Subject: motorised left hand for a child

We are a small prosthetics workshop. We build, fit and repair our own devices, and we need a motorised prosthetic left hand for children who have a working wrist but no fingers or thumb. It should come with a unit on the forearm that lets the child feel the grip by dragging the skin. We expect to make 12 a year.

The first child's forearm is 40 mm wide at the wrist and 50 mm wide 80 mm behind it, with 200 mm from wrist to elbow. What remains of the hand is 50 mm wide and ends 55 mm beyond the wrist. To match the other hand, the fingertips should lie no more than 160 mm beyond the wrist. The hand's forearm part may reach 105 mm behind it. Everything the child wears, battery included, should weigh under 350 g.

The index finger must curl up from straight with 0.2 kg on its tip, palm up. The hand must hold a full drinks can (0.35 kg) and close within a second. A straight index finger must survive a 15 N push on its tip toward the back of the hand, and the knuckles must carry a 2.5 kg bag, palm down. The skin drag should reach 6 N over 15 mm of travel. The hand has to work with the wrist straight and with it set 20 degrees back.

One charge must last a 12-hour day with about 400 grips and an hour and a half of holding. The hand must not move while it charges. The child closes it without help from the other hand. It is used indoors and at school, dry, between 0 and 35 °C.

This has to be a cheap product: children outgrow it, and we replace it when they do. Finger joints and whatever closes the fingers must be renewable in our fitting room with hand tools.

**Design reasoning**

## What the loads ask for

The wrist axis is the datum. The middle of the index's round end lies 58 mm beyond its knuckle, so 0.2 kg asks 1.96 N × 58 = 114 N mm there, about 123 with the return band. A 15 N push on the straight finger gives 15 × 58 = 870 N mm at the knuckle. The bag gives 25 N × 82 mm = 2.05 N m at the wrist. A full can weighs 3.4 N.

## Where the drive goes

The remaining hand fills the palm, so the motors sit on the forearm and pull tendons. Rubber bands open the digits.

| Choice | Option | Result |
|---|---|---|
| Motors | One for all digits | 53 N shared by five is 11 N each; the index needs over 23 N at its joint. Out |
| | Five, one per digit | Side by side 66 mm wide, over a 55 mm wrist. A second row adds 32 mm and passes the 105 mm limit. Out |
| | **Three: index, thumb, other fingers** | 39 mm wide; fits a 54 mm box |
| Wrist | Free | Tendons pull it back with 3 × 53 N × 23 mm = 3.7 N m, and setting it back slackens them by 7 mm of an 18.4 mm stroke. Out |
| | **Locked at two angles** | The child's wrist carries none of the grip |
| Battery | Under the box lid | 17 mm free above the plugs, for a 20 mm pack. Out |
| | **In the feedback unit** | 40 g moves toward the elbow |

## Pull at the finger

Each tendon servo is rated at 0.147 N m. Its spool core is 5 mm across, so the 0.5 mm line winds at a radius of 2.75 mm: 0.147 / 0.00275 = 53 N. A core round the 4.95 mm spline would be about 8 mm across. It would pull 35 N, of which 23 N would reach the finger: 120 N mm before pin friction, short of the 123 needed. The core therefore lies beyond the spline, and a ball bearing carries the spool's free end.

With an estimated 143 degrees of bends at friction 0.15, plus the eyelets, about 35 N arrives. The line rides 5.25 mm from the pin axis. After pin friction I estimate 158 N mm at the straight index knuckle, or 141 with the wrist set back, against the 123 needed.

The thumb gets about 140 N mm, less 9 for its band, or 2.8 N at its tip, 47.5 mm out. With rubber on both sides of the can, 2 × 0.8 × 2.8 = 4.5 N holds against 3.4 N.

Closing a finger takes 170 degrees of joint travel at a mean lever of 6.2 mm. That is 383 degrees of spool, or 0.77 s at 500 degrees/s.

## Three fingers on one servo

A balance lever shares the pull. One line runs from the little finger round a post 3.5 mm from the lever's pin and on to the ring finger. The middle finger's line is hitched to a post 7 mm out on the other side. Twice the tension at half the arm balances, so one finger can stop on an object while the others close, within the lever's swing of 50 degrees each way. The lever needs 25.2 mm of travel, wrist adjustment included, and its lane gives 37.2 mm.

## Joints that stop and come apart

Each finger link is 25 mm between pins and has a 6 mm tongue at both ends, in 6.6 mm slots. A square nose on the tongue stops the joint straight. At 15 N it presses with about 870 / 3.5 = 250 N on 16 mm², or 16 MPa. Snap pins of 4.9 mm run in 5.2 mm bores. The thumb closes on the side of the curled index finger, as a key pinch.

## Locking the wrist

At the servos' limit of 0.25 N m each line pulls 91 N, and the three pull the wrist back with 6.3 N m. I size the lock for 6.5 N m. An M3 screw on each side, 15 mm from the axis, pins the gauntlet's ear in a fork of the palm. Each takes 6500 / 15 / 2 = 217 N in double shear, and presses the 4 mm ear with 18 MPa. Two holes give straight and 20 degrees back. With the power off, 14 turns free each ear.

## Dragging the skin

A 15 mm horn swinging 30 degrees each way would lift the foot by 2 mm, half of its 4 mm press into the skin. A rack keeps the foot level. A 12-tooth, module 1 pinion drives it over 15 mm. The 6 N alone needs 6 × 6 = 36 N mm. The foot hangs well below the rack and tilts it in its dovetail, so I estimate 0.07 N m greased, against 0.1 rated.

## Pieces for twelve hands a year

Twelve a year, with palm and gauntlet changed for each child, pays for no tooling.

| Pieces | Material | Process | What it asks of the shape |
|---|---|---|---|
| Palm, gauntlet, feedback housing and cover | PLA | Filament printing | Gauntlet on its deck, layers along the ears |
| Links, tips, pins, wrist caps, rack, foot | ABS | Filament printing | Flats on the pins; links lie on their backs |
| Box base, lid, board tray | PETG | Filament printing | Base open side up, lid on its top; PETG stays stiff beside warm servos |
| Spools, balance lever, pinion | Resin | Resin printing | Spline teeth 0.2 mm deep, smooth posts |
| Liners | Foam, 3 mm | Laser cutting, warm forming | Curved one way at a time |
| Finger pads, grip pad | Rubber | Laser cutting; finger pads bent as they are glued on | Plain strips |
| Controller and fuse boards | FR4 | Etched, assembled | Keyed sockets |

Bought: four servos, battery pack, muscle sensor, force strip, switches, ceramic eyelets, spool bearings, orthodontic bands, hook-and-loop straps, thumb cap, silicone skin pads, charging socket, dowels, screws and inserts.

## Signals and supply

A muscle sensor looks through the gauntlet's roof at the forearm, so the other hand stays free. Feedback follows servo load in a pinch and a force strip under the knuckles in a grasp. Two 3 mm leads join box and feedback unit, held together at each end by a cable tie behind a grommet. Two buttons on the box choose the grip pattern and release; their plug fits no socket that carries a supply. The charging socket's break contact parts the hand from the pack.

## Assembly and repair

Box base and sensor go on the gauntlet, then servos with spools and lines, lever, tray and board. The finished hand is pinned on and locked, and each tendon is threaded to its fingertip and clamped under a screw. That screw also adjusts the line from outside. To renew a line, the box is opened and its board and tray are unscrewed, and the servo too if the line ends on its spool. Tweezers pinch the knuckle pins' barbs through a window under the middle lug.

## Check against the brief

| Target | Verdict |
|---|---|
| Fit to arm and hand | Arm met: 41 mm at the narrowest, high beside the wrist; about 55 mm between the foam 80 mm back. Hand to be tried on: the room is 58 mm wide and 64 mm deep, but only 46 mm wide between the wrist cheeks, which end 16 mm past the wrist. A hand that widens evenly from the 40 mm wrist to 50 mm at its end measures 40 + 10 × 16 / 55 = 43 mm there |
| Fingertips within 160 mm | Met: 145 mm with pads |
| 105 mm behind wrist | Met: 92 mm with buttons |
| 200 mm forearm | Met: 92 + 80 mm for the feedback unit over its full travel |
| Under 350 g | Estimated 280 g; to be weighed |
| 0.2 kg on index; can | To be tested: margins rest on assumed friction |
| Close in 1 s | 0.77 s at rated speed; to be tested under load. The servos are off while the hand lies open, so their start-up must fit in the 0.23 s left |
| 15 N push; 2.5 kg bag | To be tested on printed pieces; the bag puts 2.05 N m on a 6.5 N m lock |
| 6 N over 15 mm | Travel met: 8 + 7 = 15 mm between the rack's stops; force to be tested |
| Wrist straight and 20 degrees back | Angles met: the lock has a hole at 0 and one at 20 degrees, and the servos wind in the 7 mm of slack. Pull when set back to be tested: 141 N mm against 123 is an estimate |
| 12-hour day | Estimated 6.6 Wh of 8.1 if friction keeps the grip, up to 13.2 if not, which would need a brake or a larger pack; to be tested |
| No motion while charging | Met by the break contact |
| Control without the other hand | To be tested on the child |
| Dry indoor use, 0 to 35 °C | Nothing is sealed, so dry use only; to be tested at 35 °C with the servos warm in the closed box |
| Repair with hand tools | Met: snap pins, screws, bands |
| Cheap | Not costed: bought parts, printing and assembly hours must be priced before release |

Weak spots:
- The little, ring and middle fingers each get about a third of the index's pull and cannot lift 0.2 kg alone. Friction round the lever's post can make little and ring differ by e^(0.15π) = 1.6 while the line slides.
- No brake holds a grip. The servos back off to a third of their current and rely on friction, which is untried. Without it the thumb presses with (140 / 3 - 9) / 47.5 = 0.8 N, and a can of 3.4 N is held by 2 × 0.8 × 0.8 = 1.3 N, so the controller must wind a line in again as soon as the servo's encoder shows its spool slipping back, and then keep it at rated current; this isn't in the model yet. Over all the holding that would take 3 × 3.3 = 9.9 Wh instead of 3.3, and the day 13.2 Wh, more than the pack has; how often lines slip is to be measured. If the pack then falls short, the spools need a brake, or the pack and its bay must grow.
- The feedback unit stands 54 mm off the skin. If its guide runs dry, the pinion needs about 0.11 N m, above the rating, so it must be regreased in time; how long the grease lasts is to be found out.
- The 5 V converter could overheat with all four servos stalled for good. Set limits hold the current to 2.6 A; its temperature is still to be measured. It must be a type that switches itself off when too hot, which the model doesn't specify, at the price of a grip that may then let go. If it gets that hot in use, it needs a heat sink or a larger type.
- PLA softens in a hot car. The instructions must forbid leaving the hand there, which would harm its lithium-polymer pack too.

The converter's cut-off and the rewinding of a slipping line must both be shown to work before a child wears the hand.

design.py (build123d, millimetres) builds the pieces and their assembly, and ends with product, the parts list, where each made piece names the folder of its shop programs. Its other words: bodies: what moves as one, the first standing still; joins: how the copies of a body hold; joints: a tree, each at 0 in the pose drawn; after: joints that move first; holds_by: the pair that keeps a setting, or hand, or load; lifted: off the floor for this move; flexible: thin and springy; stops: copies that meet at the end of a range; couples: gears, screws, belts and cables; springs: their two ends; cables: drawn only; order: each copy with the way it comes from, and how far; show: about six seconds of the product at work; comes_out: pulls right out; slack: loose by nature, but captive; beside: lies by the product; in_place: wound, tied or threaded where it sits; yearly: how many are made in a year; spec: the ratings, loads, sizes and flows of such a product; drives: what moves each axis; tools: tool points with their payload. Part 1 of 3:

FILE: design.py
"""Motorised printed prosthetic left hand for a child, with its skin-stretch feedback unit.

The wrist axis lies along x at y = 0, the fingers point to +y and the thumb to +x.
A digit's own frame has X along its pins, Y toward its tip and Z toward its back.
"""
from collections import namedtuple
from functools import cache
from itertools import accumulate
from math import acos, asin, atan2, cos, degrees, hypot, pi, radians, sin, tan

from build123d import *


# Hinges of the digits and the wrist
AXIS_Z = 14  # height of the wrist and finger pins
PLAY = 0.3
PIN_BORE = 5.2
PIN_D = PIN_BORE - PLAY
PIN_HEAD, PIN_HEAD_T, PIN_FLAT = 6.6, 1, 0.9
PIN_BARB, BARB_LAND, PIN_SLIT, PIN_SLIT_L = 0.65, 0.3, 1.3, 9
NECK_D = PIN_D - 2 * PIN_BARB  # the barb passes every bore freely but the last
NECK_BORE, NECK_L, BARB_ROOM = NECK_D + PLAY, 2.5, 5.6
HEAD_ROOM = PIN_HEAD_T + 0.2  # lets a pin be pushed past home, so that its barb latches
FINGER_W, FINGER_R, TONGUE_W = 11, 6, 6
SLOT_W = TONGUE_W + 2 * PLAY
SLOT_END = FINGER_R + 0.05  # the tongue's nose stops here with the joint straight
LUG_R = 6.5
SHOULDER = LUG_R + PLAY
LINK_W, LINK_L, THUMB_LINK_L = 10, 25, 18
TIP_REACH, THUMB_TIP_REACH, TIP_R = 33, 29.5, 4.5  # from the pin to the middle of the round end
TIP_CREASE, TIP_INNER_CREASE, CREASE_R = 8.6, 13, 4  # back from there
TIP_BEND = 45
TIP_DROP = TIP_CREASE * tan(radians(TIP_BEND)) + TIP_R / cos(radians(TIP_BEND)) - FINGER_R
CLAMP_Y, CLAMP_POCKET = 18, (4.6, 2.6)  # the screw that holds and adjusts a tendon
PAD_W, PAD_T, PAD_Y, PAD_END = 8, 1, 11, 350  # rubber, half sunk in the underside of a fingertip and round its end
THUMB_CAP_T, THUMB_CAP_L = 0.8, 5
KNUCKLE_RANGE, MIDDLE_RANGE, WRIST_BACK, WRIST_DOWN = 80, 90, 20, 30
THUMB_OPEN, THUMB_SHUT = 20, 40  # each of its joints, from the straight pose

# Tendons and return bands
TENDON_D, TENDON_BORE, TENDON_HUB = 0.5, 2, 5  # the line rides on this radius under each pin
TENDON_ARM = TENDON_HUB + TENDON_D / 2
TENDON_FLOOR, LIP_Y, LIP_R = 4.6, 8.6, 4  # the floor of a link's channel ends in round lips, which the line follows as a joint closes
FINGER_LEVER, THUMB_LEVER = 6.2, 5.3  # the line's mean lever; it is 5.25 up to 30 degrees, 6.9 at 60 and 7.9 at 90
TAB_W, TAB_REACH, BAND_GROOVE_W, BAND_FLOOR = 1.8, 5, 4, 4
BAND_W, BAND_H = 0.8, 1

# Palm. Rows of its back: y, half width, top, fullness
PALM_Z = AXIS_Z - LUG_R
PALM_ROWS = [(-2, 31, 38, 2.9), (13, 32, 38, 2.9), (28, 33.5, 37, 3), (43, 34.5, 34, 3.1), (58, 34, 28.5, 3.6), (73, 33, 21.5, 5)]
PALM_REAR, PALM_WALL, PALM_WIDEST_Z = PALM_ROWS[0][0], 3, 10.5
SOCKET_FRONT, CEILING_R, CEILING_Y, CEILING_Z = 64.5, 135, 7, 33.5
KNUCKLE_Y, KNUCKLE_HALF, FINGER_PITCH = 82, 33.5, 16.5
FINGERS = {name: (k - 1.5) * FINGER_PITCH for k, name in enumerate(("little", "ring", "middle", "index"))}
RIDGE_W, RIDGE_Z = 4.5, 23.5
EYE_Y, EYE_D, EYE_Z, EYE_GROOVE = 69.5, 3.4, AXIS_Z + FINGER_R + 0.4, 1.8
MOUTH_DROP, RISER_SLOPES, RISER_BEND = 4.2, (25, 70), 16  # where a tendon climbs from the knuckle to the back
CREST_BEND, BACK_SLOPE, GROOVE_SUNK = 7, 26, 0.45
OUTER_LEAN, OUTER_BOW = 18, 1.6  # the two outer ways lean and bow inward, clear of the band's slots
GROOVE_Y = (54, 40, 22, 8)
ARCH_W, ARCH_RISE, ARCH_PITCH = 4.5, 2.5, 5
VENT_Y, VENT_D = 49, 2.5
DUCT_W, DUCT_BORE, DUCT_OUT, DUCT_Z, DUCT_Y = 5.2, 2.8, 1, 10.3, (9, 77)
PALM_STRAP_W, STRAP_T, PALM_STRAP_FRONT, PALM_STRAP_REAR = 14, 0.9, (-26, 51.5), (24.5, 18)
THUMB_AT, THUMB_HEADING = (39, 19.5, 16.5), 47
THUMB_DIP, THUMB_ROLL = 3.5, 50  # its pad closes on the side of the curled index finger, for a key pinch
THUMB = Pos(*THUMB_AT) * Rot(0, 0, THUMB_HEADING - 90) * Rot(-THUMB_DIP, 0, 0) * Rot(0, THUMB_ROLL, 0)
THUMB_BOSS_W, THUMB_BLOCK_X, THUMB_BLOCK_Y, THUMB_BLOCK_Z = 13, 45, (9, 28.5), PALM_Z + 20.6
THUMB_NOTCH_Y, THUMB_NOTCH_D = 39, 16  # in the palm's rim, for the closed thumb
THUMB_NECK_BORE = NECK_BORE - 0.1  # layers round off the ledge of an oblique bore
PUNCH_HOLE = 2.5  # to drive the thumb's pin out
THUMB_BAND_SHIFT = 2  # toward the link, to keep its tab inside the block
FOAM_T, PALM_LINER_W, PALM_LINER_Y = 3, 28, (2, 52)
FORCE_STRIP, GRIP_PAD, GRIP_PAD_R, GRIP_PAD_Y = (50, 7, 0.5), (56, 10, 1), 2, 70

# Wrist and gauntlet
EAR_T, WRIST_HALF, CAP_D, CAP_T, SCREW_SEAT = 4, 27.6, 11, 2.8, 1
WRIST_BORE, WRIST_HEAD = 7, (9, 1.2)  # solid pins
HORN_REACH, HORN_R, HORN_T = 11, 2.5, 2.5  # the gauntlet's ears end in horns, which stop the wrist downward
HORN_TAPER = degrees(asin((LUG_R - HORN_R) / HORN_REACH))
CHEEK_T, CHEEK_Y, HUB_ROOM = 1.6, 16, 8  # a cheek keeps the skin from each horn
LOCK_REACH, LOCK_ANGLE, LOCK_R = 15, 112, 4  # a screw on each side pins the gauntlet's ear in a fork of the palm
LOCK_AT = Vector(LOCK_REACH, 0).rotate(Axis.Z, LOCK_ANGLE) + Vector(0, AXIS_Z)
LOCK_TAPER = degrees(asin((LUG_R - LOCK_R) / LOCK_REACH))
LOCK_SETTINGS, LOCK_HOLE = (0, -WRIST_BACK), 3.1  # the wrist's two working angles; the holes are cleared with a drill
LOCK_L, LOCK_PITCH, LOCK_TURNS = 12, 0.5, 14  # so many turns free the ear, and leave the screw in its insert
LOCK_INSERT, LOCK_CHEEK_T, LOCK_FRONT, LOCK_ROOF = (4, 5), 2.6, 6, 2.2
WRIST_PIN_D, WRIST_PIN_L = WRIST_BORE - PLAY, 2 * (EAR_T + PLAY)
PALM_EAR_X = WRIST_HALF + PLAY
FORK_X = WRIST_HALF - HORN_T - PLAY - CHEEK_T
LOCK_X = PALM_EAR_X + LOCK_INSERT[1]
GAUNTLET_Y, GAUNTLET_REAR_HALF = (-7.5, -88), 34.5
DECK_Z, GAUNTLET_R, GAUNTLET_WALL = 35, 20, 3
FLARE = (GAUNTLET_REAR_HALF - WRIST_HALF) / (GAUNTLET_Y[0] - GAUNTLET_Y[1])
ARM_STRAP_W, ARM_STRAP_Y, ARM_STRAP_OUT, ARM_SLOT_Z = 15, (-43, -64.5), 38, (13, 15.5)
LINER_Y, LINER_WRAP = (-18, -86), 78

# Micro servos: the shaft is Z, the case's bottom is at Z = 0. Heights of the case, the gear cap, the shaft's end and the tabs
Servo = namedtuple("Servo", "length nose body cap top tabs spline teeth")
SG90 = Servo(22.6, 5.9, 22, 26, 29, (16, 18.4), 4.8, 20)
STS3032 = Servo(23.2, 6, 24.5, 28.5, 32, (18.5, 20.5), 4.95, 25)
SERVO_W, SERVO_TAB_L, SERVO_HOLES, IDLER_Y, IDLER_D = 12.2, 32.2, 28, -6, 5.6
HUB_GAP, HUB_WEB = 0.5, 1.2
SPOOL_D, SPOOL_CORE, SPOOL_KNOT = 11.4, 5, 2.2
SPOOL_HUB, SPOOL_GROOVE, SPOOL_RIM, SPOOL_SHOULDER = 3.8, 2, 0.8, (7, 0.2)
SPOOL_BEARING, BEARING_RING = (6, 10, 2.5), 0.7  # MR106 on the spool's free end
BEARING_PLAY = 0.1  # it is glued on its journal and floats in its seat, so that the servo's shaft centres it
SPOOL_H, WIND_R = SPOOL_HUB + SPOOL_GROOVE + SPOOL_RIM + SPOOL_SHOULDER[1] + SPOOL_BEARING[2], (SPOOL_CORE + TENDON_D) / 2
SPOOL_END = STS3032.cap + HUB_GAP + SPOOL_H
SPOOL_SCREW_SEAT = SPOOL_END - 1.8

# Servo box
BOX_W, BOX_L, BOX_Y, BOX_WALL, BOX_CORNER = 54, 72, -52, 1.6, 3.7
BOX_FRONT, BOX_REAR = BOX_Y + BOX_L / 2, BOX_Y - BOX_L / 2
FLOOR_Z, RIM_Z, LID_FLANGE = DECK_Z + BOX_WALL, 53, 2
SERVO_X, SERVO_Y = [-11 + 13.5 * k for k in range(3)], -67  # shafts down
SERVO_Z = DECK_Z + 0.2 + SPOOL_END
LID_Z = SERVO_Z + 0.5 + BOX_WALL
SPOOL_Z = SERVO_Z - STS3032.cap - HUB_GAP - SPOOL_HUB - SPOOL_GROOVE / 2
WELL_D = SPOOL_D + 2 * PLAY  # the gap round a spool is narrower than the line, so a slack line stays on it
BED_Y, BED_Z, RIB_Z = (-44.6, -78), SERVO_Z - STS3032.body - PLAY, SERVO_Z - STS3032.tabs[1]
LEVER_ARMS, LEVER_W, LEVER_POST, LEVER_CHEEK, LEVER_GAP, LEVER_PIN = (-3.5, 7), 5, 2.2, 1.1, 2, (2, 6)
LEVER_T = 2 * LEVER_CHEEK + LEVER_GAP
LEVER_AT, LEVER_SWING = (-7.2, -26.1, FLOOR_Z + 0.1), 50  # with the wrist straight and the hand open
LINE_Z = LEVER_AT[2] + LEVER_T / 2
LANE_X = [LEVER_AT[0] + arm + side * (LEVER_W / 2 + PLAY) for arm, side in zip(LEVER_ARMS, (-1, 1))]
LANE_Y, LANE_TOP = (BOX_FRONT - BOX_WALL, SERVO_Y + WELL_D / 2 + 1.2), LEVER_AT[2] + LEVER_T + PLAY
LEVER_TRAVEL = (LEVER_AT[1] - LANE_Y[0] + LEVER_W / 2, LEVER_AT[1] - LANE_Y[1] - LEVER_W / 2)
EYELET_X = {"little": -8.5, "ring": -8.5, "middle": -2.5, "index": SERVO_X[1] + WIND_R, "thumb": 17}
EYELET_D, EYELET_BORE, EYELET_FLANGE = 3.2, 1.6, (4.6, 0.6)
TRAY_HALF, TRAY_T, TRAY_SCREWS = 19, 1.6, [(-16.3, -31), (11.5, -31)]
LID_FRONT, LID_CUT, LID_HOLE_Y, LID_HOLE_D = -18, (11, 15), -34, 5
LID_SCREWS = [(sx * (BOX_W / 2 - BOX_CORNER), BOX_Y + sy * (BOX_L / 2 - BOX_CORNER)) for sy in (1, -1) for sx in (-1, 1)]
DECK_SCREWS, DECK_PILOT = [(sx * 23, y) for y in (-30, -59) for sx in (-1, 1)], 5.2  # blind, clear of the arm's socket
DOWELS, DOWEL_BORE, DECK_BOSS = [(sx * 23, -46) for sx in (-1, 1)], 3.2, 1.8  # captive between deck and box
BUTTON_X, BUTTON_Z, BUSH_D = 12.5, 62.5, 6
GROMMET_D, GROMMET_GRIP, GROMMET_FLANGE = 8, (5.8, 2.7), 9.4  # it squeezes the two 3 mm leads
GROMMET_Z, TIE_W = RIM_Z - GROMMET_D / 2, 2.5
SENSOR_LEAD_X, SENSOR_LEAD_D = -16.5, 2.4
SENSOR_LEAD_Z = RIM_Z - SENSOR_LEAD_D / 2 + 0.2  # the lid clamps it in its notch
PLUG_WAY = (8.6, 5.2)  # passes a JST PH plug
EMG_SIZE, EMG_Y, EMG_HOLES = (20, 34, 4.5), -66, [(-7, -13), (7, 13)]
EMG_WINDOW = (EMG_SIZE[0] + 2 * PLAY, EMG_SIZE[1] + 2 * PLAY, 2 + PLAY)
EMG_SCREWS = [(x, EMG_Y + y) for x, y in EMG_HOLES]
EMG_LEAD = (4.5, -81)
BOARD_SIZE, BOARD_AT, BOARD_T, BOARD_CORNER_CUT = (49, 25), (0, -31.7, 47), 1.6, (5.5, 5.2)
BOARD = Pos(*BOARD_AT) * Rot(0, 0, 180)
BOARD_HOLES, BOARD_HOLE_D = [(-15.5, -9.3), (15.5, -9.3), (0, 2.5)], 2.5
SOCKETS = {"J1": (7.5, -8.3), **{name: (0.6 + 9.1 * k, 9) for k, name in enumerate(("J4", "J3", "J2", "J5"), -1)}, "J6": (-19.4, 1), "J7": (-19.5, 9), "J8": (-7.7, -8.4)}
JST = {"PH3": (7.9, 4.5, 6), "XH2": (7.4, 5.75, 7), "ZH4": (7.5, 3.5, 4.5)}  # outsides of JST PH, XH and ZH headers
PLUG_GRIP = 0.06  # friction lock of a plug in its header
SOCKET_KIND = {name: {"J1": "XH2", "J8": "ZH4"}.get(name, "PH3") for name in sorted(SOCKETS)}  # the buttons' plug mates with no socket that carries a supply
SOCKET_TURN, SOCKET_OFFSET = {"J6": 90}, {"PH3": 0.55, "XH2": 0.55, "ZH4": 0.45}  # the housing stands off the row of pins
PILOT = {2.2: 1.85, 2.9: 2.4}  # for thread-forming screws, which lock themselves in the plastic
SCREW_HOLE, SCREW_HEAD_ROOM = 2.5, 4.8

# Feedback unit. Its frame: X along the rack, Y along the servo's shaft, the origin under the pinion
FOOT_PROUD = 4  # the foot stands so far below the sole, and the strap presses it that deep into the skin
UNIT = Pos(44, -156.4, FOOT_PROUD) * Rot(0, 0, 24)
UNIT_X, UNIT_FOOT_X, UNIT_Y, UNIT_WALL, COVER_T = (-22, 16), -26.5, (-20.6, 6), 1.6, 2.4
UNIT_FLOOR, UNIT_STRAP_T, UNIT_STRAP_X, UNIT_STRAP_END = 1, 2.5, 6, -70
LOOP_L, LOOP_Z = 6, (UNIT_FLOOR + UNIT_WALL, UNIT_FLOOR + UNIT_WALL + 3.2)  # the strap lies in an open channel, under a short bar at each end
PEDESTAL_X, POST_W = -9, 6
BATTERY, BATTERY_FRONT, BATTERY_PAD = (20, 42, 25), 2.3, (1.6, 30, 20)  # a foam pad holds it and lets its cells swell
BAY_X = (PEDESTAL_X + UNIT_WALL, UNIT_X[1] - UNIT_WALL)
BAY_Y = UNIT_Y[0] + BATTERY_FRONT + BATTERY[1] + PLAY
BAY_Z = (LOOP_Z[1] + 1.2, LOOP_Z[1] + 1.2 + BATTERY[2] + 2 * PLAY)
BATTERY_AT = ((sum(BAY_X) + BATTERY_PAD[0]) / 2, BAY_Y - PLAY - BATTERY[1] / 2, BAY_Z[0])
UNIT_ROOF = BAY_Z[1] + UNIT_WALL
UNIT_TOP = UNIT_ROOF + 4.6
MODULE, PINION_TEETH, PINION_SHIFT, PINION_L = 1, 12, 0.3, 10.5
PINION_THINNING, RACK_THINNING = 0.1, 0.3  # the backlash of printed teeth
PITCH_R = MODULE * PINION_TEETH / 2
RACK_W, RACK_Y, RACK_X, RACK_HEAD, RACK_ROOT = 13, -3, (-11, 28), (12.5, 23), 5
DOVETAIL, DOVETAIL_LAND, RACK_TAIL = 1.5, 2.3, UNIT_X[0]  # a low tail keeps 31 or more of the rack in its guide
RACK_TRAVEL = (-8, 7)  # the head stays clear of the switch
RACK_PITCH_Z = UNIT_ROOF + RACK_ROOT + 1.25 * MODULE
PINION_Z = RACK_PITCH_Z + PITCH_R + PINION_SHIFT * MODULE
UNIT_SERVO_Y = 33.5
UNIT_SERVO = Pos(0, UNIT_SERVO_Y, PINION_Z) * Rot(90, 0, 0) * Rot(0, 0, 90)
POST_Y = UNIT_SERVO_Y - SG90.tabs[0]
HEAD_X = RACK_X[1] + RACK_HEAD[0] / 2
FOOT_SIZE, FOOT_PEG, FOOT_AT = (7, 10), (4, 7, 4), (HEAD_X + 2.75, RACK_Y + 1)  # it stays 9.5 from the housing
SHOE, SHOE_T = (12, 20), 1.6
SOLE_PAD, SOLE_PAD_AT = (20, 22), (-14.5, -7)
STOP_X, STOP_T, STOP_Y = (-9, -4), 1.1, RACK_Y - RACK_W / 2 + 0.5  # a finger of the cover, which ends the rack's travel both ways
COVER_SCREWS = [(-20, UNIT_FLOOR + 3), (-12.8, UNIT_ROOF + 1.4)]
SWITCH_AT, SWITCH_ROOM = (-16.4, UNIT_ROOF + 3), (8.4, 9.6)  # above the pack, under a step of the top
STEP_X, STEP_TOP = -3, SWITCH_AT[1] + SWITCH_ROOM[1] / 2 + UNIT_WALL
UNIT_GROMMET, UNIT_LEAD_HOLE = (-16, 20), (-14, 29.5)
JACK_AT, JACK_D, JACK_NUT = (-14.8, 26), 8, 11  # 5.5 x 2.1 charging socket in the cover
NOTCH_X, NOTCH, PACK_WIRE_D = -18, (3.2, 7.4), 1.2  # the spare length of its lead lies here, below the top
PARTITION_Y = UNIT_Y[0] + 3.6
FUSE_BOARD_SIZE, FUSE_BOARD_STAND = (14, 24.4), 1.8  # it slides in on two rails beside the pack
FUSE_BOARD_AT = (PEDESTAL_X - PLAY - FUSE_BOARD_SIZE[0] / 2, UNIT_Y[0] + PLAY + FUSE_BOARD_SIZE[1] / 2, BAY_Z[0] + FUSE_BOARD_STAND)
FUSE_BOARD, FUSE_BOARD_TOP = Pos(*FUSE_BOARD_AT), FUSE_BOARD_AT[2] + BOARD_T
PACK_SOCKET_AT, JACK_PADS, SWITCH_PADS, TETHER_PADS, PAD_PITCH = (0, 3.6), (0, -8.8), (2.1, -4.9), (2.1, 8.8), 4.2
PACK_SOCKET = FUSE_BOARD * Pos(*PACK_SOCKET_AT, BOARD_T) * Pos(0, -SOCKET_OFFSET["XH2"])

UP, DOWN, AHEAD, BEHIND = [0, 0, 1], [0, 0, -1], [0, 1, 0], [0, -1, 0]
LOW, HIGH = (Align.CENTER, Align.CENTER, Align.MIN), (Align.CENTER, Align.CENTER, Align.MAX)


def block(xs, ys, zs, mode=Mode.ADD):
    """A box between limits, in the piece that is being built."""
    with Locations((min(xs), min(ys), min(zs))):
        Box(abs(xs[1] - xs[0]), abs(ys[1] - ys[0]), abs(zs[1] - zs[0]), align=Align.MIN, mode=mode)


def bores(starts, along, d, length, mode=Mode.SUBTRACT):
    """Round holes, or bosses, from each of the points, in the piece that is being built."""
    with Locations(*[Plane(p, z_dir=along) for p in starts]):
        Cylinder(d / 2, length, align=LOW, mode=mode)


def at(place, x=0.0, y=0.0, z=0.0):
    return (place * Pos(x, y, z)).position


def way(place, x, y, z):
    return at(place, x, y, z) - place.position


def servo_screws(servo):
    """Where the holes of its two tabs lie along its Y."""
    return [servo.nose - servo.length / 2 + side * SERVO_HOLES / 2 for side in (1, -1)]


def gauntlet_half(y):
    return WRIST_HALF + FLARE * (GAUNTLET_Y[0] - y)


def lobe(angle, reach, r):
    """An arm that tapers from the wrist's hub to a round end, in the sketch that is being built."""
    taper = asin((LUG_R - r) / reach)
    touch = Vector(sin(taper), cos(taper))
    flank = [touch * LUG_R, touch * r + Vector(reach, 0)]
    with Locations(Pos(0, AXIS_Z) * Rot(0, 0, angle)):
        Polygon(*[(p.X, -p.Y) for p in flank], *flank[::-1], align=None)
        with Locations((reach, 0)):
            Circle(r)


def lobe_room(angle, reach, r):
    """What such an arm sweeps, up to the wall that stops its flank, in the sketch that is being built. The wall runs at that angle, with the room on its right."""
    with Locations(Pos(0, AXIS_Z) * Rot(0, 0, angle) * Pos(0, LUG_R)):
        Rectangle(4 * reach, 4 * reach, align=(Align.CENTER, Align.MAX))
    with Locations((0, AXIS_Z)):
        Circle(reach + r + 0.4, mode=Mode.INTERSECT)


# ---------------------------------------------------------------- digits

@cache
def pin_seat(way_in=2, neck=NECK_BORE):
    """Room for a joint pin through a fork: bore, recess for the head at +X, counterbore for the barb at -X."""
    with BuildPart() as seat:
        bores([(-FINGER_W / 2, 0, 0)], (1, 0, 0), neck, FINGER_W, Mode.ADD)
        bores([(0, 0, 0)], (1, 0, 0), PIN_BORE, FINGER_W / 2, Mode.ADD)
        block((FINGER_W / 2 - HEAD_ROOM, FINGER_W / 2 + way_in), (-PIN_BORE / 2 - 0.1, PIN_BORE / 2 + 0.1), (-PIN_HEAD / 2 - 0.2, PIN_HEAD / 2 + 0.2))
        bores([(-FINGER_W / 2 + PIN_HEAD_T + 0.1, 0, 0)], (-1, 0, 0), BARB_ROOM, 3, Mode.ADD)
    return seat.part


@cache
def band_seat(reach=TAB_REACH):
    """The U-shaped groove round a hooked tab. It opens at Y = 0, on the face of a joint."""
    with BuildPart() as seat:
        with BuildSketch(Plane.XY.offset(BAND_FLOOR)):
            with Locations((0, reach + 1.6)):
                SlotOverall(reach + 4.6, BAND_GROOVE_W, rotation=90, align=(Align.MAX, Align.CENTER))
        extrude(amount=3.2)
        for z, height, end in ((BAND_FLOOR, FINGER_R - BAND_FLOOR, reach), (BAND_FLOOR + BAND_H + 0.2, 0.8, reach + 0.5)):
            with BuildSketch(Plane.XY.offset(z)):
                with Locations((0, (end + 0.8) / 2)):
                    SlotOverall(end - 0.8, TAB_W, rotation=90)
            extrude(amount=height, mode=Mode.SUBTRACT)
    return seat.part


def link(length, back=0, root_tab=TAB_REACH, shut=None):
    """A first link, with the same tongue at both ends. Its noses stop the joints so many degrees past straight; with shut, chins stop them closed."""
    under = FINGER_R - PLAY
    nose = lambda z: FINGER_R / cos(radians(back)) - z * tan(radians(back))
    with BuildPart() as part:
        with BuildSketch(Plane.YZ):
            with BuildLine():
                low = 2 + FINGER_R * sin(radians(back))
                Polyline((-under, 0), (-nose(low), low), (-nose(FINGER_R), FINGER_R), (length + nose(FINGER_R), FINGER_R), (length + nose(low), low), (length + under, 0))
                RadiusArc((length + under, 0), (length, -under), under)
                Line((length, -under), (0, -under))
                RadiusArc((0, -under), (-under, 0), under)
            make_face()
            if shut:
                drop = FINGER_R * tan(radians(90 - shut) / 2)
                chin = [Vector(*p).rotate(Axis.Z, -shut) for p in ((0, 0), (under - 0.5, 2), (FINGER_R, -0.5), (FINGER_R, -drop))] + [Vector(0, -FINGER_R)]
                Polygon(*[(length + p.X, p.Y) for p in chin[::-1]], align=None)
                Polygon(*[(-p.X, p.Y) for p in chin], align=None)
                with Locations((0, -FINGER_R)):
                    Rectangle(length, FINGER_R, align=Align.MIN)
        extrude(amount=TONGUE_W / 2, both=True)
        with BuildSketch(Plane.XZ.offset(-SHOULDER)) as body:
            Rectangle(LINK_W, 2 * FINGER_R)
            fillet(body.vertices().group_by(Axis.Y)[0], 2)
            chamfer(body.vertices().group_by(Axis.Y)[-1], 1)
        extrude(amount=2 * SHOULDER - length)
        bores([(-TONGUE_W / 2, y, 0) for y in (0, length)], (1, 0, 0), PIN_BORE, TONGUE_W)
        mouths = part.edges().filter_by(GeomType.CIRCLE).filter_by(lambda e: abs(e.radius - PIN_BORE / 2) < 0.01)
        chamfer(mouths, 0.3)
        add([Pos(0, -FINGER_R) * band_seat(root_tab), Pos(0, length + FINGER_R) * Rot(0, 0, 180) * band_seat()], mode=Mode.SUBTRACT)
        # The tendon runs round a hub under each pin, and between them over a floor with round lips
        with BuildSketch(Plane.YZ):
            with Locations((length / 2, -1)):
                Rectangle(length + 2 * FINGER_R + 2, FINGER_R, align=(Align.CENTER, Align.MAX))
                Rectangle(length, TENDON_FLOOR - TENDON_BORE - 1, align=(Align.CENTER, Align.MAX), mode=Mode.SUBTRACT)
            with Locations((0, 0), (length, 0)):
                Circle(TENDON_HUB, mode=Mode.SUBTRACT)
            with Locations((length / 2, -TENDON_FLOOR - LIP_R)):
                SlotCenterToCenter(length - 2 * LIP_Y, 2 * LIP_R, mode=Mode.SUBTRACT)
        extrude(amount=TENDON_BORE / 2 + 0.05, both=True, mode=Mode.SUBTRACT)
    return part.part


def make_finger_link():
    return link(LINK_L)


def make_thumb_link():
    return link(THUMB_LINK_L, THUMB_OPEN, TAB_REACH + THUMB_BAND_SHIFT, THUMB_SHUT)


def tip_points(reach):
    """The middle of a last link's round end, the crease of its underside, and the angle round that middle at which its pad leaves the round."""
    centre, crease = Vector(reach, -TIP_DROP), Vector(reach - TIP_INNER_CREASE, -FINGER_R)
    inner = crease - centre
    return centre, crease, degrees(atan2(inner.Y, inner.X) + acos(TIP_R / inner.length))


@cache
def tip_form(reach, out=0):
    """The outside of a last link, grown by out. Its end is bent toward the palm."""
    centre, crease, touch = tip_points(reach)
    nail, pad = (centre + Vector(TIP_R, 0).rotate(Axis.Z, angle) for angle in (90 - TIP_BEND, touch))
    with BuildPart() as form:
        with BuildSketch(Plane.YZ):
            with BuildLine():
                FilletPolyline((0, FINGER_R), (reach - TIP_CREASE, FINGER_R), nail, radius=CREASE_R)
                ThreePointArc(nail, centre + Vector(TIP_R, 0), pad)
                FilletPolyline(pad, crease, (0, -FINGER_R), radius=CREASE_R)
                ThreePointArc((0, -FINGER_R), (-FINGER_R, 0), (0, FINGER_R))
            make_face()
            if out:
                offset(amount=out)
        extrude(amount=FINGER_W / 2 + out, both=True)
        fillet([e for f in form.faces().filter_by(Axis.X) for e in f.edges()], 1.5 + out)
    return form.part


@cache
def make_finger_pad():
    """A strip along the fingertip's underside and round its end, in the fingertip's frame."""
    centre, crease, touch = tip_points(TIP_REACH)
    round_end = [centre + Vector(TIP_R, 0).rotate(Axis.Z, angle) for angle in (touch, (touch + PAD_END) / 2, PAD_END)]
    start, crease, *round_end = [(0, p.X, p.Y) for p in (Vector(PAD_Y, -FINGER_R), crease, *round_end)]
    with BuildLine() as middle:
        FilletPolyline(start, crease, round_end[0], radius=CREASE_R)
        ThreePointArc(*round_end)
    with BuildPart() as part:
        with BuildSketch(Plane.XZ.offset(-PAD_Y)):
            with Locations((0, -FINGER_R)):
                Rectangle(PAD_W, PAD_T)
        sweep(path=middle.line)
    return part.part


def tip(reach, pad=None):
    """A last link: a fork, a seat for its pad, and a screw that clamps the tendon."""
    form, (head_d, head_h) = tip_form(reach), CLAMP_POCKET
    seat, rim = FINGER_R - head_h, CLAMP_Y - head_d / 2
    with BuildPart() as part:
        add(form)
        block((-SLOT_W / 2, SLOT_W / 2), (-FINGER_R - 1, SLOT_END), (-FINGER_R - 1, FINGER_R + 1), Mode.SUBTRACT)
        add([pin_seat(), Pos(0, FINGER_R) * band_seat(), *([pad] if pad else [])], mode=Mode.SUBTRACT)
        # The tendon runs straight from the joint up to the screw, and takes two turns under its head. To adjust it, the screw is eased and the tail pulled
        bores([(0, CLAMP_Y, FINGER_R)], (0, 0, -1), head_d, head_h)
        bores([(0, CLAMP_Y, seat)], (0, 0, -1), PILOT[2.2], 7.2)
        with BuildSketch(Plane.YZ):
            Polygon((FINGER_R, -1.2), (FINGER_R, -FINGER_R), (FINGER_R + 1.5, -FINGER_R), (rim + 0.5, seat), (rim + 0.5, FINGER_R), (rim - 1.8, FINGER_R), (rim - 1.8, seat), align=None)
        extrude(amount=TENDON_BORE / 2, both=True, mode=Mode.SUBTRACT)
    return part.part


def make_fingertip():
    return tip(TIP_REACH, make_finger_pad())


def make_thumb_tip():
    return tip(THUMB_TIP_REACH)


def make_thumb_cap():
    """A rubber thimble, stretched over the thumb's end, in the thumb tip's frame."""
    outside, inside, centre = tip_form(THUMB_TIP_REACH, THUMB_CAP_T), tip_form(THUMB_TIP_REACH), tip_points(THUMB_TIP_REACH)[0]
    with BuildPart() as part:
        add(outside)
        add(inside, mode=Mode.SUBTRACT)
        split(bisect_by=Plane((0, centre.X, centre.Y), z_dir=(0, cos(radians(TIP_BEND)), -sin(radians(TIP_BEND)))).offset(-THUMB_CAP_L))
    return part.part


def snap_pin(length):
    """Head at X = 0, then the shank, a neck and a split barb toward -X. It is printed on its flat."""
    with BuildPart() as part:
        bores([(0, 0, 0)], (-1, 0, 0), PIN_D, length - NECK_L, Mode.ADD)
        chamfer(part.edges().filter_by(GeomType.CIRCLE).sort_by(Axis.X)[0], 0.3)
        bores([(0, 0, 0)], (-1, 0, 0), NECK_D, length - PIN_HEAD_T, Mode.ADD)
        block((-PIN_HEAD_T, 0), (-PIN_D / 2, PIN_D / 2 + 0.05), (-PIN_HEAD / 2, PIN_HEAD / 2))
        for x, across, d in ((PIN_HEAD_T, PIN_D, NECK_D), (PIN_HEAD_T - BARB_LAND, PIN_D, NECK_D), (0, NECK_D + 0.1, NECK_D - 0.1)):
            with BuildSketch(Plane.YZ.offset(x - length)):
                SlotOverall(across, d, rotation=90)
        loft(ruled=True)
        block((-length - 1, PIN_SLIT_L - length), (-PIN_D, PIN_D), (-PIN_SLIT / 2, PIN_SLIT / 2), Mode.SUBTRACT)
        split(bisect_by=Plane.XZ.offset(PIN_D / 2 - PIN_FLAT), keep=Keep.BOTTOM)
    return part.part


def make_joint_pin():
    return snap_pin(FINGER_W)


def make_knuckle_pin():
    return snap_pin(KNUCKLE_HALF - PLAY)


def make_wrist_pin():
    """Head at X = 0, flush inside the gauntlet's ear. The cap is screwed to its other end. It is printed on its flat."""
    with BuildPart() as part:
        bores([(0, 0, 0)], (1, 0, 0), WRIST_PIN_D, WRIST_PIN_L, Mode.ADD)
        chamfer(part.edges().filter_by(GeomType.CIRCLE).sort_by(Axis.X)[-1], 0.3)
        block((0, WRIST_HEAD[1]), (-WRIST_HEAD[0] / 2, WRIST_HEAD[0] / 2), (-WRIST_PIN_D / 2, WRIST_PIN_D / 2 + 0.05))
        bores([(WRIST_PIN_L, 0, 0)], (-1, 0, 0), PILOT[2.2], 6)
        split(bisect_by=Plane.XY.offset(PIN_FLAT - WRIST_PIN_D / 2))
    return part.part


def make_wrist_cap():
    with BuildPart() as part:
        Cylinder(CAP_D / 2, CAP_T, align=LOW)
        fillet(part.edges().sort_by(Axis.Z)[-1], 1.2)
        with Locations((0, 0, CAP_T)):
            CounterBoreHole(SCREW_HOLE / 2, SCREW_HEAD_ROOM / 2, CAP_T - SCREW_SEAT)
    return part.part


def make_return_band():
    """A 3/16 inch orthodontic band, 7.5 long when it lies flat, stretched over two tabs."""
    with BuildPart() as part:
        with BuildSketch():
            SlotOverall(2 * (TAB_REACH + BAND_W), TAB_W + 2 * BAND_W, rotation=90)
            SlotOverall(2 * TAB_REACH, TAB_W, rotation=90, mode=Mode.SUBTRACT)
        extrude(amount=BAND_H / 2, both=True)
    return part.part


# ---------------------------------------------------------------- palm

@cache
def palm_form(out=0.0, low=PALM_Z, past=0):
    """The back of the hand as a solid: grown by out, standing on z = low, and running past its rear face."""
    sections = []
    for k, (y, half, top, full) in enumerate(PALM_ROWS):
        half, rise, y = half + out, top + out - PALM_WIDEST_Z, y - past * (k == 0)
        quarter = [(half * cos(t) ** (2 / full), y, PALM_WIDEST_Z + rise * sin(t) ** (2 / full)) for t in map(radians, (0, 8, 25, 45, 65, 82))]
        points = quarter + [(-x, y, z) for x, y, z in quarter[::-1]]
        arch = Edge.make_spline([Vector(p) for p in points], [Vector(0, 0, 8), Vector(0, 0, -8)], parameters=list(range(len(points))), scale=False)
        corners = [points[-1], (-half, y, low), (half, y, low), points[0]]
        sections.append(Wire([arch, *[Edge.make_line(p, q) for p, q in zip(corners, corners[1:])]]))
    return Solid.make_loft(sections)


def on_back(x, y, sunk=GROOVE_SUNK):
    """The point of a tendon's groove over x, y."""
    point, normal = max(palm_form().find_intersection_points(Axis((x, max(y, PALM_REAR + 0.1), 60), (0, 0, -1))), key=lambda hit: hit[0].Z)
    return Vector(x, y, point.Z - sunk / abs(normal.Z))


def palm_half(y):
    y = min(y, PALM_ROWS[-1][0] - 0.1)
    return max(hit[0].X for hit in palm_form().find_intersection_points(Axis((0, y, PALM_Z + 1), (1, 0, 0))))


@cache
def tendon_way(digit):
    """The middle of a tendon's way, from its digit's fork over the back of the palm and through the wrist arch. The line runs bare in it, round bends of R7 or more, and nearly R6 for the thumb."""
    place = THUMB if digit == "thumb" else Pos(FINGERS[digit], KNUCKLE_Y, AXIS_Z)
    climb = lambda slope: way(place, 0, -cos(radians(slope)), sin(radians(slope)))
    bend = lambda r, a, b: way(place, 0, -abs(sin(radians(b)) - sin(radians(a))), abs(cos(radians(a)) - cos(radians(b)))) * r
    (low, steep), last = RISER_SLOPES, ([*FINGERS, "thumb"].index(digit) - 2) * ARCH_PITCH
    mouth = at(place, 0, -SLOT_END, -MOUTH_DROP)
    if digit == "thumb":
        riser, heading = [], climb(low)
        points = [mouth, Vector(30.2, 12.4, 20), *[on_back(x, y) for x, y in ((26.2, 9.8), (19, 8.2), (12.4, 4.4))]]
    else:
        outer = int(FINGERS[digit] / FINGER_PITCH)
        place, bow = place * Rot(0, -outer * OUTER_LEAN, 0), OUTER_BOW if outer else 1
        foot, turn, rise = mouth + bend(RISER_BEND, low, steep), bend(CREST_BEND, steep, BACK_SLOPE), 0
        for _ in range(8):  # the straight climb is as long as brings the crest into the back
            head = foot + climb(steep) * rise
            crest = head + turn
            rise += on_back(crest.X, crest.Y).Z - crest.Z
        over = lambda y: on_back(last + (crest.X - last) * ((y - GROOVE_Y[-1]) / (crest.Y - GROOVE_Y[-1])) ** bow, y)
        riser = [Edge.make_tangent_arc(mouth, climb(low), foot), Edge.make_line(foot, head), Edge.make_tangent_arc(head, climb(steep), crest)]
        heading, points = climb(BACK_SLOPE), [crest, *map(over, GROOVE_Y)]
    return Wire([*riser, Edge.make_spline([*points, on_back(last, PALM_REAR)], [heading, Vector(0, -1, 0)], scale=False)])


@cache
def lock_fork():
    """The right rear corner of the palm: an outer lug, an inner cheek and a roof, round the gauntlet's ear."""
    inner, outer, top = FORK_X - LOCK_CHEEK_T, PALM_EAR_X + EAR_T, AXIS_Z + LOCK_REACH + LOCK_R + PLAY + LOCK_ROOF
    with BuildPart() as fork:
        with BuildSketch(Plane.XZ.offset(-PALM_REAR)) as section:
            Polygon((inner, LOCK_AT.Y - LOCK_R), (PALM_EAR_X, LOCK_AT.Y - LOCK_R), (PALM_EAR_X, AXIS_Z), (outer, AXIS_Z), (outer, top), (inner, top), align=None)
            chamfer(section.vertices().group_by(Axis.Y)[-1].sort_by(Axis.X)[-1], top - LOCK_AT.Y - LOCK_R)
        extrude(amount=PALM_REAR - LOCK_FRONT)
        for x, thickness in ((inner, LOCK_CHEEK_T), (PALM_EAR_X, EAR_T)):
            with BuildSketch(Plane.YZ.offset(x)):
                with Locations(LOCK_AT):
                    Circle(LOCK_R)
                    Rectangle(-LOCK_AT.X, 2 * LOCK_R, align=(Align.MIN, Align.CENTER))
                if x == PALM_EAR_X:
                    lobe(LOCK_ANGLE, LOCK_REACH, LOCK_R)
            extrude(amount=thickness)
        bores([(outer, LOCK_AT.X, LOCK_AT.Y)], (1, 0, 0), 2 * LOCK_R - 1, LOCK_X - outer, Mode.ADD)
    return fork.part


def duct_way():
    ys = [DUCT_Y[0] + k * (DUCT_Y[1] - DUCT_Y[0]) / 4 for k in range(5)]
    return [Vector(-palm_half(y) - DUCT_OUT, y, DUCT_Z) for y in ys]


def strap_plane(side):
    """The upright plane of one diagonal of the crossed band, and the distance between its slots."""
    front, rear = (Vector(side * x, y, 0) for x, y in (PALM_STRAP_FRONT, PALM_STRAP_REAR))
    along = (rear - front).normalized()
    return Plane((front + rear) / 2, x_dir=along, z_dir=along.cross(Vector(0, 0, 1))), (rear - front).length


@cache
def palm_socket():
    """The room for the remnant hand. Its ceiling is curved one way only, to take a liner cut from sheet."""
    inside = palm_form(-PALM_WALL, 0, 1)
    with BuildPart() as room:
        add(inside)
        bores([(-40, CEILING_Y, CEILING_Z - CEILING_R)], (1, 0, 0), 2 * CEILING_R, 80, Mode.INTERSECT)
        split(bisect_by=Plane.XZ.offset(-SOCKET_FRONT))
    return room.part


@cache
def thumb_boss():
    """The upright block that holds the thumb's oblique fork, cleared for the swing of the link's shoulders."""
    with BuildPart() as swing:
        with BuildSketch(Plane.YZ.offset(-THUMB_BOSS_W / 2)):
            Polygon((0, 0), *[Vector(30, 0).rotate(Axis.Z, angle) for angle in (-45 - THUMB_SHUT, 0, 45 + THUMB_OPEN)], align=None)
            Circle(LUG_R, mode=Mode.SUBTRACT)
        extrude(amount=2 * THUMB_BOSS_W)
    with BuildPart() as boss:
        block((20, THUMB_BLOCK_X), THUMB_BLOCK_Y, (PALM_Z, THUMB_BLOCK_Z))
        fillet(boss.edges().filter_by(lambda e: e.center().Z > PALM_Z + 1), 1.5)
        add(THUMB * swing.part, mode=Mode.SUBTRACT)
        bores([at(THUMB, -THUMB_BOSS_W / 2)], way(THUMB, 1, 0, 0), 2 * LUG_R, THUMB_BOSS_W, Mode.ADD)
        split(bisect_by=Plane.XY.offset(PALM_Z))
    return boss.part

def make_palm():
    outside, arch, socket, boss = palm_form(), palm_form(ARCH_RISE, PALM_Z - 1, 1), palm_socket(), thumb_boss()
    grooves, duct, fork = [tendon_way(digit) for digit in (*FINGERS, "thumb")], duct_way(), lock_fork()
    with BuildPart() as band:
        add(arch)
        with BuildSketch(Plane.XZ.offset(-PALM_REAR)):
            with Locations((0, PALM_Z)):
                RectangleRounded(2 * (PALM_EAR_X + EAR_T), 60, 1, align=(Align.CENTER, Align.MIN))
        extrude(amount=-ARCH_W, mode=Mode.INTERSECT)
    plane, span = strap_plane(1)
    with BuildPart() as cheeks:
        block((FORK_X, PALM_EAR_X + 2), (HORN_R, CHEEK_Y), (PALM_Z, DECK_Z))
        split(bisect_by=Plane(plane.origin, z_dir=plane.x_dir).offset(span / 2 + 1.6))  # clear of the crossed band
        mirror(about=Plane.YZ)
        add(palm_form(-PALM_WALL / 2), mode=Mode.INTERSECT)
    with BuildPart() as part:
        add([outside, band.part, boss])
        # Knuckle block, with a ridge over the roots of its lugs
        with BuildSketch(Plane.YZ):
            with Locations((KNUCKLE_Y, AXIS_Z)):
                Circle(LUG_R)
                Rectangle(KNUCKLE_Y - SOCKET_FRONT - 2, 2 * LUG_R, align=(Align.MAX, Align.CENTER))
        extrude(amount=KNUCKLE_HALF, both=True)
        with BuildSketch(Plane.XZ.offset(SLOT_END - KNUCKLE_Y)) as ridge:
            with Locations((0, RIDGE_Z)):
                Rectangle(2 * KNUCKLE_HALF, RIDGE_Z - AXIS_Z, align=(Align.CENTER, Align.MAX))
            fillet(ridge.vertices().group_by(Axis.Y)[-1], 4)
        extrude(amount=RIDGE_W)
        # Duct for the force sensor's lead
        for p in duct:
            with BuildSketch(Plane.XZ.offset(-p.Y)) as section:
                with Locations((p.X, PALM_Z)):
                    Rectangle(DUCT_W, 2 * (DUCT_Z - PALM_Z), align=(Align.CENTER, Align.MIN))
                fillet(section.vertices().group_by(Axis.Y)[-1].sort_by(Axis.X)[0], 2.5)
        loft()
        add(socket, mode=Mode.SUBTRACT)
        for p in duct:
            with BuildSketch(Plane.XZ.offset(-p.Y)):
                with Locations((p.X, p.Z)):
                    RegularPolygon(DUCT_BORE / 2, 8, major_radius=False, rotation=22.5)  # eight-sided, to print without support
        loft(mode=Mode.SUBTRACT)
        bores([(-palm_half(GRIP_PAD_Y) - DUCT_OUT, GRIP_PAD_Y, PALM_Z)], (0, 0, 1), 2.4, DUCT_Z - PALM_Z)
        # Wrist ears. Inside each, the gauntlet's horn swings in a pocket behind a cheek, and meets its roof with the wrist down
        add([cheeks.part, fork, fork.mirror(Plane.YZ)])
        bores([(-PALM_EAR_X, 0, AXIS_Z)], (1, 0, 0), 2 * HUB_ROOM, 2 * PALM_EAR_X)
        for side in (-1, 1):
            with BuildSketch(Plane.YZ.offset(side * PALM_EAR_X)):
                with Locations((0, AXIS_Z)):
                    Circle(LUG_R)
                    Rectangle(THUMB_BLOCK_Y[0] - 0.5, 2 * LUG_R, align=(Align.MIN, Align.CENTER))
            extrude(amount=side * EAR_T)
            with BuildSketch(Plane.YZ.offset(side * PALM_EAR_X)):
                lobe_room(WRIST_DOWN - HORN_TAPER, HORN_REACH, HORN_R)
            extrude(amount=-side * (HORN_T + 2 * PLAY), mode=Mode.SUBTRACT)
            # The ear's upper lobe swings in the lock's fork, and meets its front wall, away from the skin, with the wrist back
            with BuildSketch(Plane.YZ.offset(side * PALM_EAR_X)):
                lobe_room(LOCK_ANGLE - WRIST_BACK + LOCK_TAPER + 180, LOCK_REACH, LOCK_R)
                with Locations((0, AXIS_Z)):
                    Rectangle(4 * LOCK_REACH, 2 * LOCK_REACH, align=(Align.CENTER, Align.MIN), mode=Mode.INTERSECT)
            extrude(amount=side * (FORK_X - PALM_EAR_X), mode=Mode.SUBTRACT)
            bores([(side * LOCK_X, LOCK_AT.X, LOCK_AT.Y)], (-side, 0, 0), LOCK_INSERT[0], LOCK_INSERT[1])
            bores([(side * FORK_X, LOCK_AT.X, LOCK_AT.Y)], (-side, 0, 0), LOCK_HOLE, LOCK_CHEEK_T)
        bores([(-KNUCKLE_HALF, 0, AXIS_Z)], (1, 0, 0), WRIST_BORE, 2 * KNUCKLE_HALF)
        # Knuckle forks. The two pins' barbs lie fore and aft in a window under the middle lug, where tweezers pinch them to free a pin
        for x in FINGERS.values():
            block((x - SLOT_W / 2, x + SLOT_W / 2), (KNUCKLE_Y - SLOT_END, KNUCKLE_Y + 8), (0, 30), Mode.SUBTRACT)
            add(Pos(x, KNUCKLE_Y - FINGER_R, AXIS_Z) * Rot(0, 0, 180) * band_seat(), mode=Mode.SUBTRACT)
            bores([(x, EYE_Y, EYE_Z)], (0, 0, 1), EYE_D, 8)
        # A groove links each outer pair of eyes
        with BuildSketch(Plane.XY.offset(EYE_Z)):
            with Locations((-FINGER_PITCH, EYE_Y), (FINGER_PITCH, EYE_Y)):
                Rectangle(FINGER_PITCH, EYE_GROOVE)
        extrude(amount=5, mode=Mode.SUBTRACT)
        bores([(-KNUCKLE_HALF, KNUCKLE_Y, AXIS_Z)], (1, 0, 0), NECK_BORE, 2 * KNUCKLE_HALF)
        window = PLAY + PIN_HEAD_T + 0.1
        block((-window, window), (KNUCKLE_Y - BARB_ROOM / 2 - 1, KNUCKLE_Y + BARB_ROOM / 2 + 1), (0, AXIS_Z + BARB_ROOM / 2), Mode.SUBTRACT)
        for side in (-1, 1):
            bores([(side * NECK_L, KNUCKLE_Y, AXIS_Z)], (side, 0, 0), PIN_BORE, KNUCKLE_HALF)
            head_recess(side * (KNUCKLE_HALF - HEAD_ROOM), side, KNUCKLE_Y, PIN_HEAD, PIN_D)
        # Thumb fork, and the hollow that the closed link needs ahead of it
        with Locations(THUMB * Pos(0, -SLOT_END, -LUG_R - 0.5)):
            Box(SLOT_W, 16, 26, align=(Align.CENTER, Align.MIN, Align.MIN), mode=Mode.SUBTRACT)
        shut = THUMB * Rot(-THUMB_SHUT, 0, 0)
        with Locations(shut):
            Box(SLOT_W, SHOULDER + 1, FINGER_R + 0.6, align=(Align.CENTER, Align.MIN, Align.MAX), mode=Mode.SUBTRACT)
        for place, start in ((shut, LUG_R + 0.1), (shut * Pos(0, THUMB_LINK_L) * Rot(-THUMB_SHUT, 0, 0), -3)):
            with BuildSketch(Plane(place * Pos(0, start, -FINGER_R - 0.6) * Rot(-90, 0, 0))):
                RectangleRounded(FINGER_W + 1.2, 20, 1.8, align=(Align.CENTER, Align.MAX))
            extrude(amount=20, mode=Mode.SUBTRACT)
        bores([(THUMB_BLOCK_X, THUMB_NOTCH_Y, PALM_Z)], (-1, 0, 0), THUMB_NOTCH_D, THUMB_BLOCK_X / 2)
        bores([at(THUMB)], way(THUMB, -1, 0, 0), PUNCH_HOLE, 16)
        # Its band's groove runs out at the block's rear face
        tab, seat = TAB_REACH - THUMB_BAND_SHIFT, THUMB * Pos(0, -FINGER_R) * Rot(0, 0, 180)
        add([THUMB * pin_seat(12, THUMB_NECK_BORE), seat * band_seat(tab)], mode=Mode.SUBTRACT)
        with Locations(seat * Pos(0, tab + 0.6, BAND_FLOOR), seat * Pos(0, -1, LUG_R)):
            Box(BAND_GROOVE_W, 3.6, 8, align=(Align.CENTER, Align.MIN, Align.MIN), mode=Mode.SUBTRACT)
        # Grooves for the tendons, which become bores behind the forks and under the arch. Each has a flared mouth at its fork, and an eyelet's seat at the wrist
        for path in grooves:
            with BuildSketch(Plane(path @ 0, z_dir=path % 0)):
                Circle(TENDON_BORE / 2)
            sweep(path=path, mode=Mode.SUBTRACT)
            with Locations(Plane(path @ 0 - path % 0, z_dir=path % 0)):
                Cone(TENDON_BORE / 2 + 0.6, TENDON_BORE / 2 - 0.3, 4, align=LOW, mode=Mode.SUBTRACT)
            bores([path @ 1], AHEAD, EYELET_D + 0.1, BOX_WALL)
        # Slots for the crossed band, with their edges rounded where they would be sharp
        core = palm_form(-PALM_WALL / 2)
        for side in (-1, 1):
            plane, span = strap_plane(side)
            with BuildSketch(Plane(plane.origin, x_dir=plane.x_dir)):
                with GridLocations(span - STRAP_T + 1.6, 0, 2, 1):
                    RectangleRounded(1.6, PALM_STRAP_W + 1, 0.4)
            extrude(amount=50, mode=Mode.SUBTRACT)
            fillet(part.edges(Select.NEW).filter_by(lambda e: (e @ 0.5).Y < plane.origin.Y or not core.is_inside(e @ 0.5)), 0.35)
        bores([(0, VENT_Y, AXIS_Z)], (0, 0, 1), VENT_D, 30)
    return part.part


def head_recess(x, side, y, length, height):
    """The rectangular recess that keeps a pin's head from turning, from x toward that side."""
    with Locations((x + side, y, AXIS_Z)):
        Box(2, length + 0.4, height + 0.4, mode=Mode.SUBTRACT)


def palm_liner_angles():
    return [degrees(pi / 2 - acos((y - CEILING_Y) / CEILING_R)) for y in PALM_LINER_Y]


def make_palm_liner():
    """Curved about X, at the ceiling's centre; its rear edge is at the top."""
    first, last = palm_liner_angles()
    with BuildPart() as part:
        with BuildSketch(Plane.XZ):
            with Locations((0, CEILING_R)):
                Rectangle(PALM_LINER_W, FOAM_T, align=(Align.CENTER, Align.MAX))
        revolve(axis=Axis((0, 0, 0), (-1, 0, 0)), revolution_arc=last - first)
    return part.part


def palm_strap(side, lift, low, tail_at, tail_turn):
    """One diagonal of the crossed band: a loop through two slots, closed on the back by its overlapping tail."""
    plane, span = strap_plane(side)
    inner, outer, under_tail, over_tail = (palm_form(lift + t, 0) for t in (0, STRAP_T, STRAP_T - 0.2, 2 * STRAP_T))

    def upright(length, bottom, width, within):
        with BuildPart() as slab:
            with BuildSketch(plane) as profile:
                with Locations((0, bottom)):
                    Rectangle(length, 50, align=(Align.CENTER, Align.MIN))
                fillet(profile.vertices().group_by(Axis.Y)[0], 12 + (length - span) / 2)
            extrude(amount=width / 2, both=True)
            add(within, mode=Mode.INTERSECT)
        return slab.part

    with BuildPart() as tail:
        with BuildSketch(Plane(plane.origin, x_dir=plane.x_dir).offset(PALM_WIDEST_Z + 8)):
            with Locations(tail_at):
                RectangleRounded(span - 9, PALM_STRAP_W, 1.5, rotation=tail_turn)
        extrude(amount=30)
        add(over_tail, mode=Mode.INTERSECT)
        add(under_tail, mode=Mode.SUBTRACT)
    loop, room = upright(span + STRAP_T, low, PALM_STRAP_W, outer), upright(span - STRAP_T, low + STRAP_T, PALM_STRAP_W + 1, inner)
    with BuildPart() as part:
        add(loop)
        add(room, mode=Mode.SUBTRACT)
        add(tail.part)
    return part.part


def make_inner_palm_strap():
    return palm_strap(1, 0.03, 1.2, (-4, -4), 4)


def make_outer_palm_strap():
    return palm_strap(-1, 2 * STRAP_T + 0.1, 0.2, (-2, 4), 3)


def make_force_strip():
    with BuildPart() as part:
        Box(*FORCE_STRIP, align=HIGH)
    return part.part


def make_grip_pad():
    with BuildPart() as part:
        with BuildSketch():
            RectangleRounded(*GRIP_PAD[:2], GRIP_PAD_R)
        extrude(amount=GRIP_PAD[2])
    return part.part


# ---------------------------------------------------------------- gauntlet

def flared_arch(inset, past=0):
    """The gauntlet's outer form, or the room inside it."""
    front, rear = GAUNTLET_Y[0] + past, GAUNTLET_Y[1] - past
    a, b = (gauntlet_half(y) - inset * hypot(1, FLARE) for y in (front, rear))
    with BuildPart() as form:
        with BuildSketch(Plane.XY.offset(PALM_Z - past)):
            Polygon((a, front), (-a, front), (-b, rear), (b, rear), align=None)
        extrude(amount=DECK_Z - inset - PALM_Z + past)
        fillet(form.edges().group_by(Axis.Z)[-1].sort_by(SortBy.LENGTH)[-2:], GAUNTLET_R - inset)
    return form.part


def make_gauntlet():
    outside, inside = flared_arch(0), flared_arch(GAUNTLET_WALL, 1)
    with BuildPart() as part:
        add(outside)
        # Flat deck for the box
        with BuildSketch(Plane.XY.offset(DECK_Z)):
            with Locations((0, BOX_Y)):
                RectangleRounded(BOX_W, BOX_L, BOX_CORNER)
        extrude(amount=-GAUNTLET_R)
        add(inside, mode=Mode.SUBTRACT)
        # The front is cut back to clear the palm's arch
        with BuildSketch(Plane.YZ):
            Polygon((GAUNTLET_Y[0], AXIS_Z + LUG_R), (0, AXIS_Z + LUG_R), (0, DECK_Z), (BOX_FRONT + 1.5, DECK_Z), align=None)
        extrude(amount=GAUNTLET_REAR_HALF, both=True, mode=Mode.SUBTRACT)
        # Each ear has a horn, and a lobe with a hole for each setting of the wrist. The roof is notched for the cheek of the palm's fork
        lean = lambda z: PALM_REAR / cos(radians(WRIST_BACK)) - (z - AXIS_Z) * tan(radians(WRIST_BACK)) - 1.5
        root, top = BOX_FRONT - BOX_CORNER, AXIS_Z + LUG_R
        holes = [Vector(LOCK_REACH, 0).rotate(Axis.Z, LOCK_ANGLE - setting) + Vector(0, AXIS_Z) for setting in LOCK_SETTINGS]
        for side in (-1, 1):
            block((side * (FORK_X - LOCK_CHEEK_T - PLAY), side * (WRIST_HALF - EAR_T)), (holes[-1].X - LOCK_R - PLAY, 0), (top, DECK_Z), Mode.SUBTRACT)
            with BuildSketch(Plane.YZ.offset(side * WRIST_HALF)):
                Polygon((root, PALM_Z), (0, PALM_Z), (0, top), (lean(top), top), (lean(DECK_Z), DECK_Z), (root, DECK_Z), align=None)
                with Locations((0, AXIS_Z)):
                    Circle(LUG_R)
                lobe(LOCK_ANGLE, LOCK_REACH, LOCK_R)
            extrude(amount=-side * EAR_T)
            with BuildSketch(Plane.YZ.offset(side * WRIST_HALF)):
                lobe(0, HORN_REACH, HORN_R)
            extrude(amount=-side * HORN_T)
            bores([(side * WRIST_HALF, p.X, p.Y) for p in holes], (-side, 0, 0), LOCK_HOLE, EAR_T)
            head_recess(side * (WRIST_HALF - EAR_T + WRIST_HEAD[1]), -side, 0, WRIST_HEAD[0], WRIST_PIN_D)
        bores([(-WRIST_HALF, 0, AXIS_Z)], (1, 0, 0), WRIST_BORE, 2 * WRIST_HALF)
        with BuildSketch(Plane.YZ):
            with Locations(*[(y, sum(ARM_SLOT_Z) / 2) for y in ARM_STRAP_Y]):
                Rectangle(ARM_STRAP_W + 1, ARM_SLOT_Z[1] - ARM_SLOT_Z[0])
        extrude(amount=GAUNTLET_REAR_HALF, both=True, mode=Mode.SUBTRACT)
        with BuildSketch(Plane.XY.offset(DECK_Z)):
            with Locations((0, EMG_Y)):
                RectangleRounded(*EMG_WINDOW)
        extrude(amount=-5, mode=Mode.SUBTRACT)
        bores([(x, y, DECK_Z) for x, y in DECK_SCREWS], (0, 0, -1), PILOT[2.2], DECK_PILOT)
        bores([(x, y, DECK_Z) for x, y in DOWELS], (0, 0, -1), DOWEL_BORE, 4)
    return part.part


def liner_corners():
    """Where the liner's flat roof ends and its right side begins to curve: front and rear."""
    return [Vector(gauntlet_half(y) - GAUNTLET_R * hypot(1, FLARE), y) for y in LINER_Y]


def make_arm_liner():
    """The roof's underside is at Z = 0."""
    front, rear = liner_corners()
    along = (front - rear).normalized()
    with BuildPart() as part:
        with BuildSketch(Plane(rear, x_dir=along, z_dir=along.cross(Vector(0, 0, 1)))):
            Rectangle((front - rear).length, FOAM_T, align=Align.MIN)
        revolve(axis=Axis(rear - Vector(0, 0, GAUNTLET_R - GAUNTLET_WALL - FOAM_T), along), revolution_arc=LINER_WRAP)
        mirror(about=Plane.YZ)
        with BuildSketch():
            Polygon(rear, front, (-front.X, front.Y), (-rear.X, rear.Y), align=None)
        extrude(amount=FOAM_T)
        with BuildSketch(Plane.XY.offset(FOAM_T)):
            with Locations((0, EMG_Y)):
                RectangleRounded(*EMG_WINDOW)
        extrude(amount=-FOAM_T - 1, mode=Mode.SUBTRACT)
    return part.part


def make_arm_strap():
    """It passes under the forearm; each end goes out through a slot and doubles back on itself."""
    inner = gauntlet_half(ARM_STRAP_Y[0] + ARM_STRAP_W / 2) - GAUNTLET_WALL - 1
    with BuildPart() as part:
        for grown, mode in ((STRAP_T / 2, Mode.ADD), (-STRAP_T / 2, Mode.SUBTRACT)):
            with BuildSketch(Plane.XZ) as loops:
                for side in (-1, 1):
                    with Locations((side * (inner + ARM_STRAP_OUT) / 2, (ARM_SLOT_Z[0] + STRAP_T) / 2 + 1.25)):
                        RectangleRounded(ARM_STRAP_OUT - inner + 2 * grown, ARM_SLOT_Z[0] - 2.5 + 2 * grown, 2.5 + grown)
            extrude(amount=ARM_STRAP_W / 2, both=True, mode=mode)
        with BuildSketch(Plane.XZ):
            with BuildLine():
                start = inner + 4
                for z in (0, STRAP_T):
                    Spline((-start, 2.6 + z), (0, z), (start, 2.6 + z))
                for x in (-start, start):
                    Line((x, 2.6), (x, 2.6 + STRAP_T))
            make_face()
        extrude(amount=ARM_STRAP_W / 2, both=True)
    return part.part


# ---------------------------------------------------------------- servo box

def spool_line(digit):
    x = SERVO_X[("middle", "index", "thumb").index(digit)] + WIND_R
    return Vector(LEVER_AT[0] if digit == "middle" else EYELET_X[digit], LANE_Y[0], LINE_Z), Vector(x, SERVO_Y, SPOOL_Z)
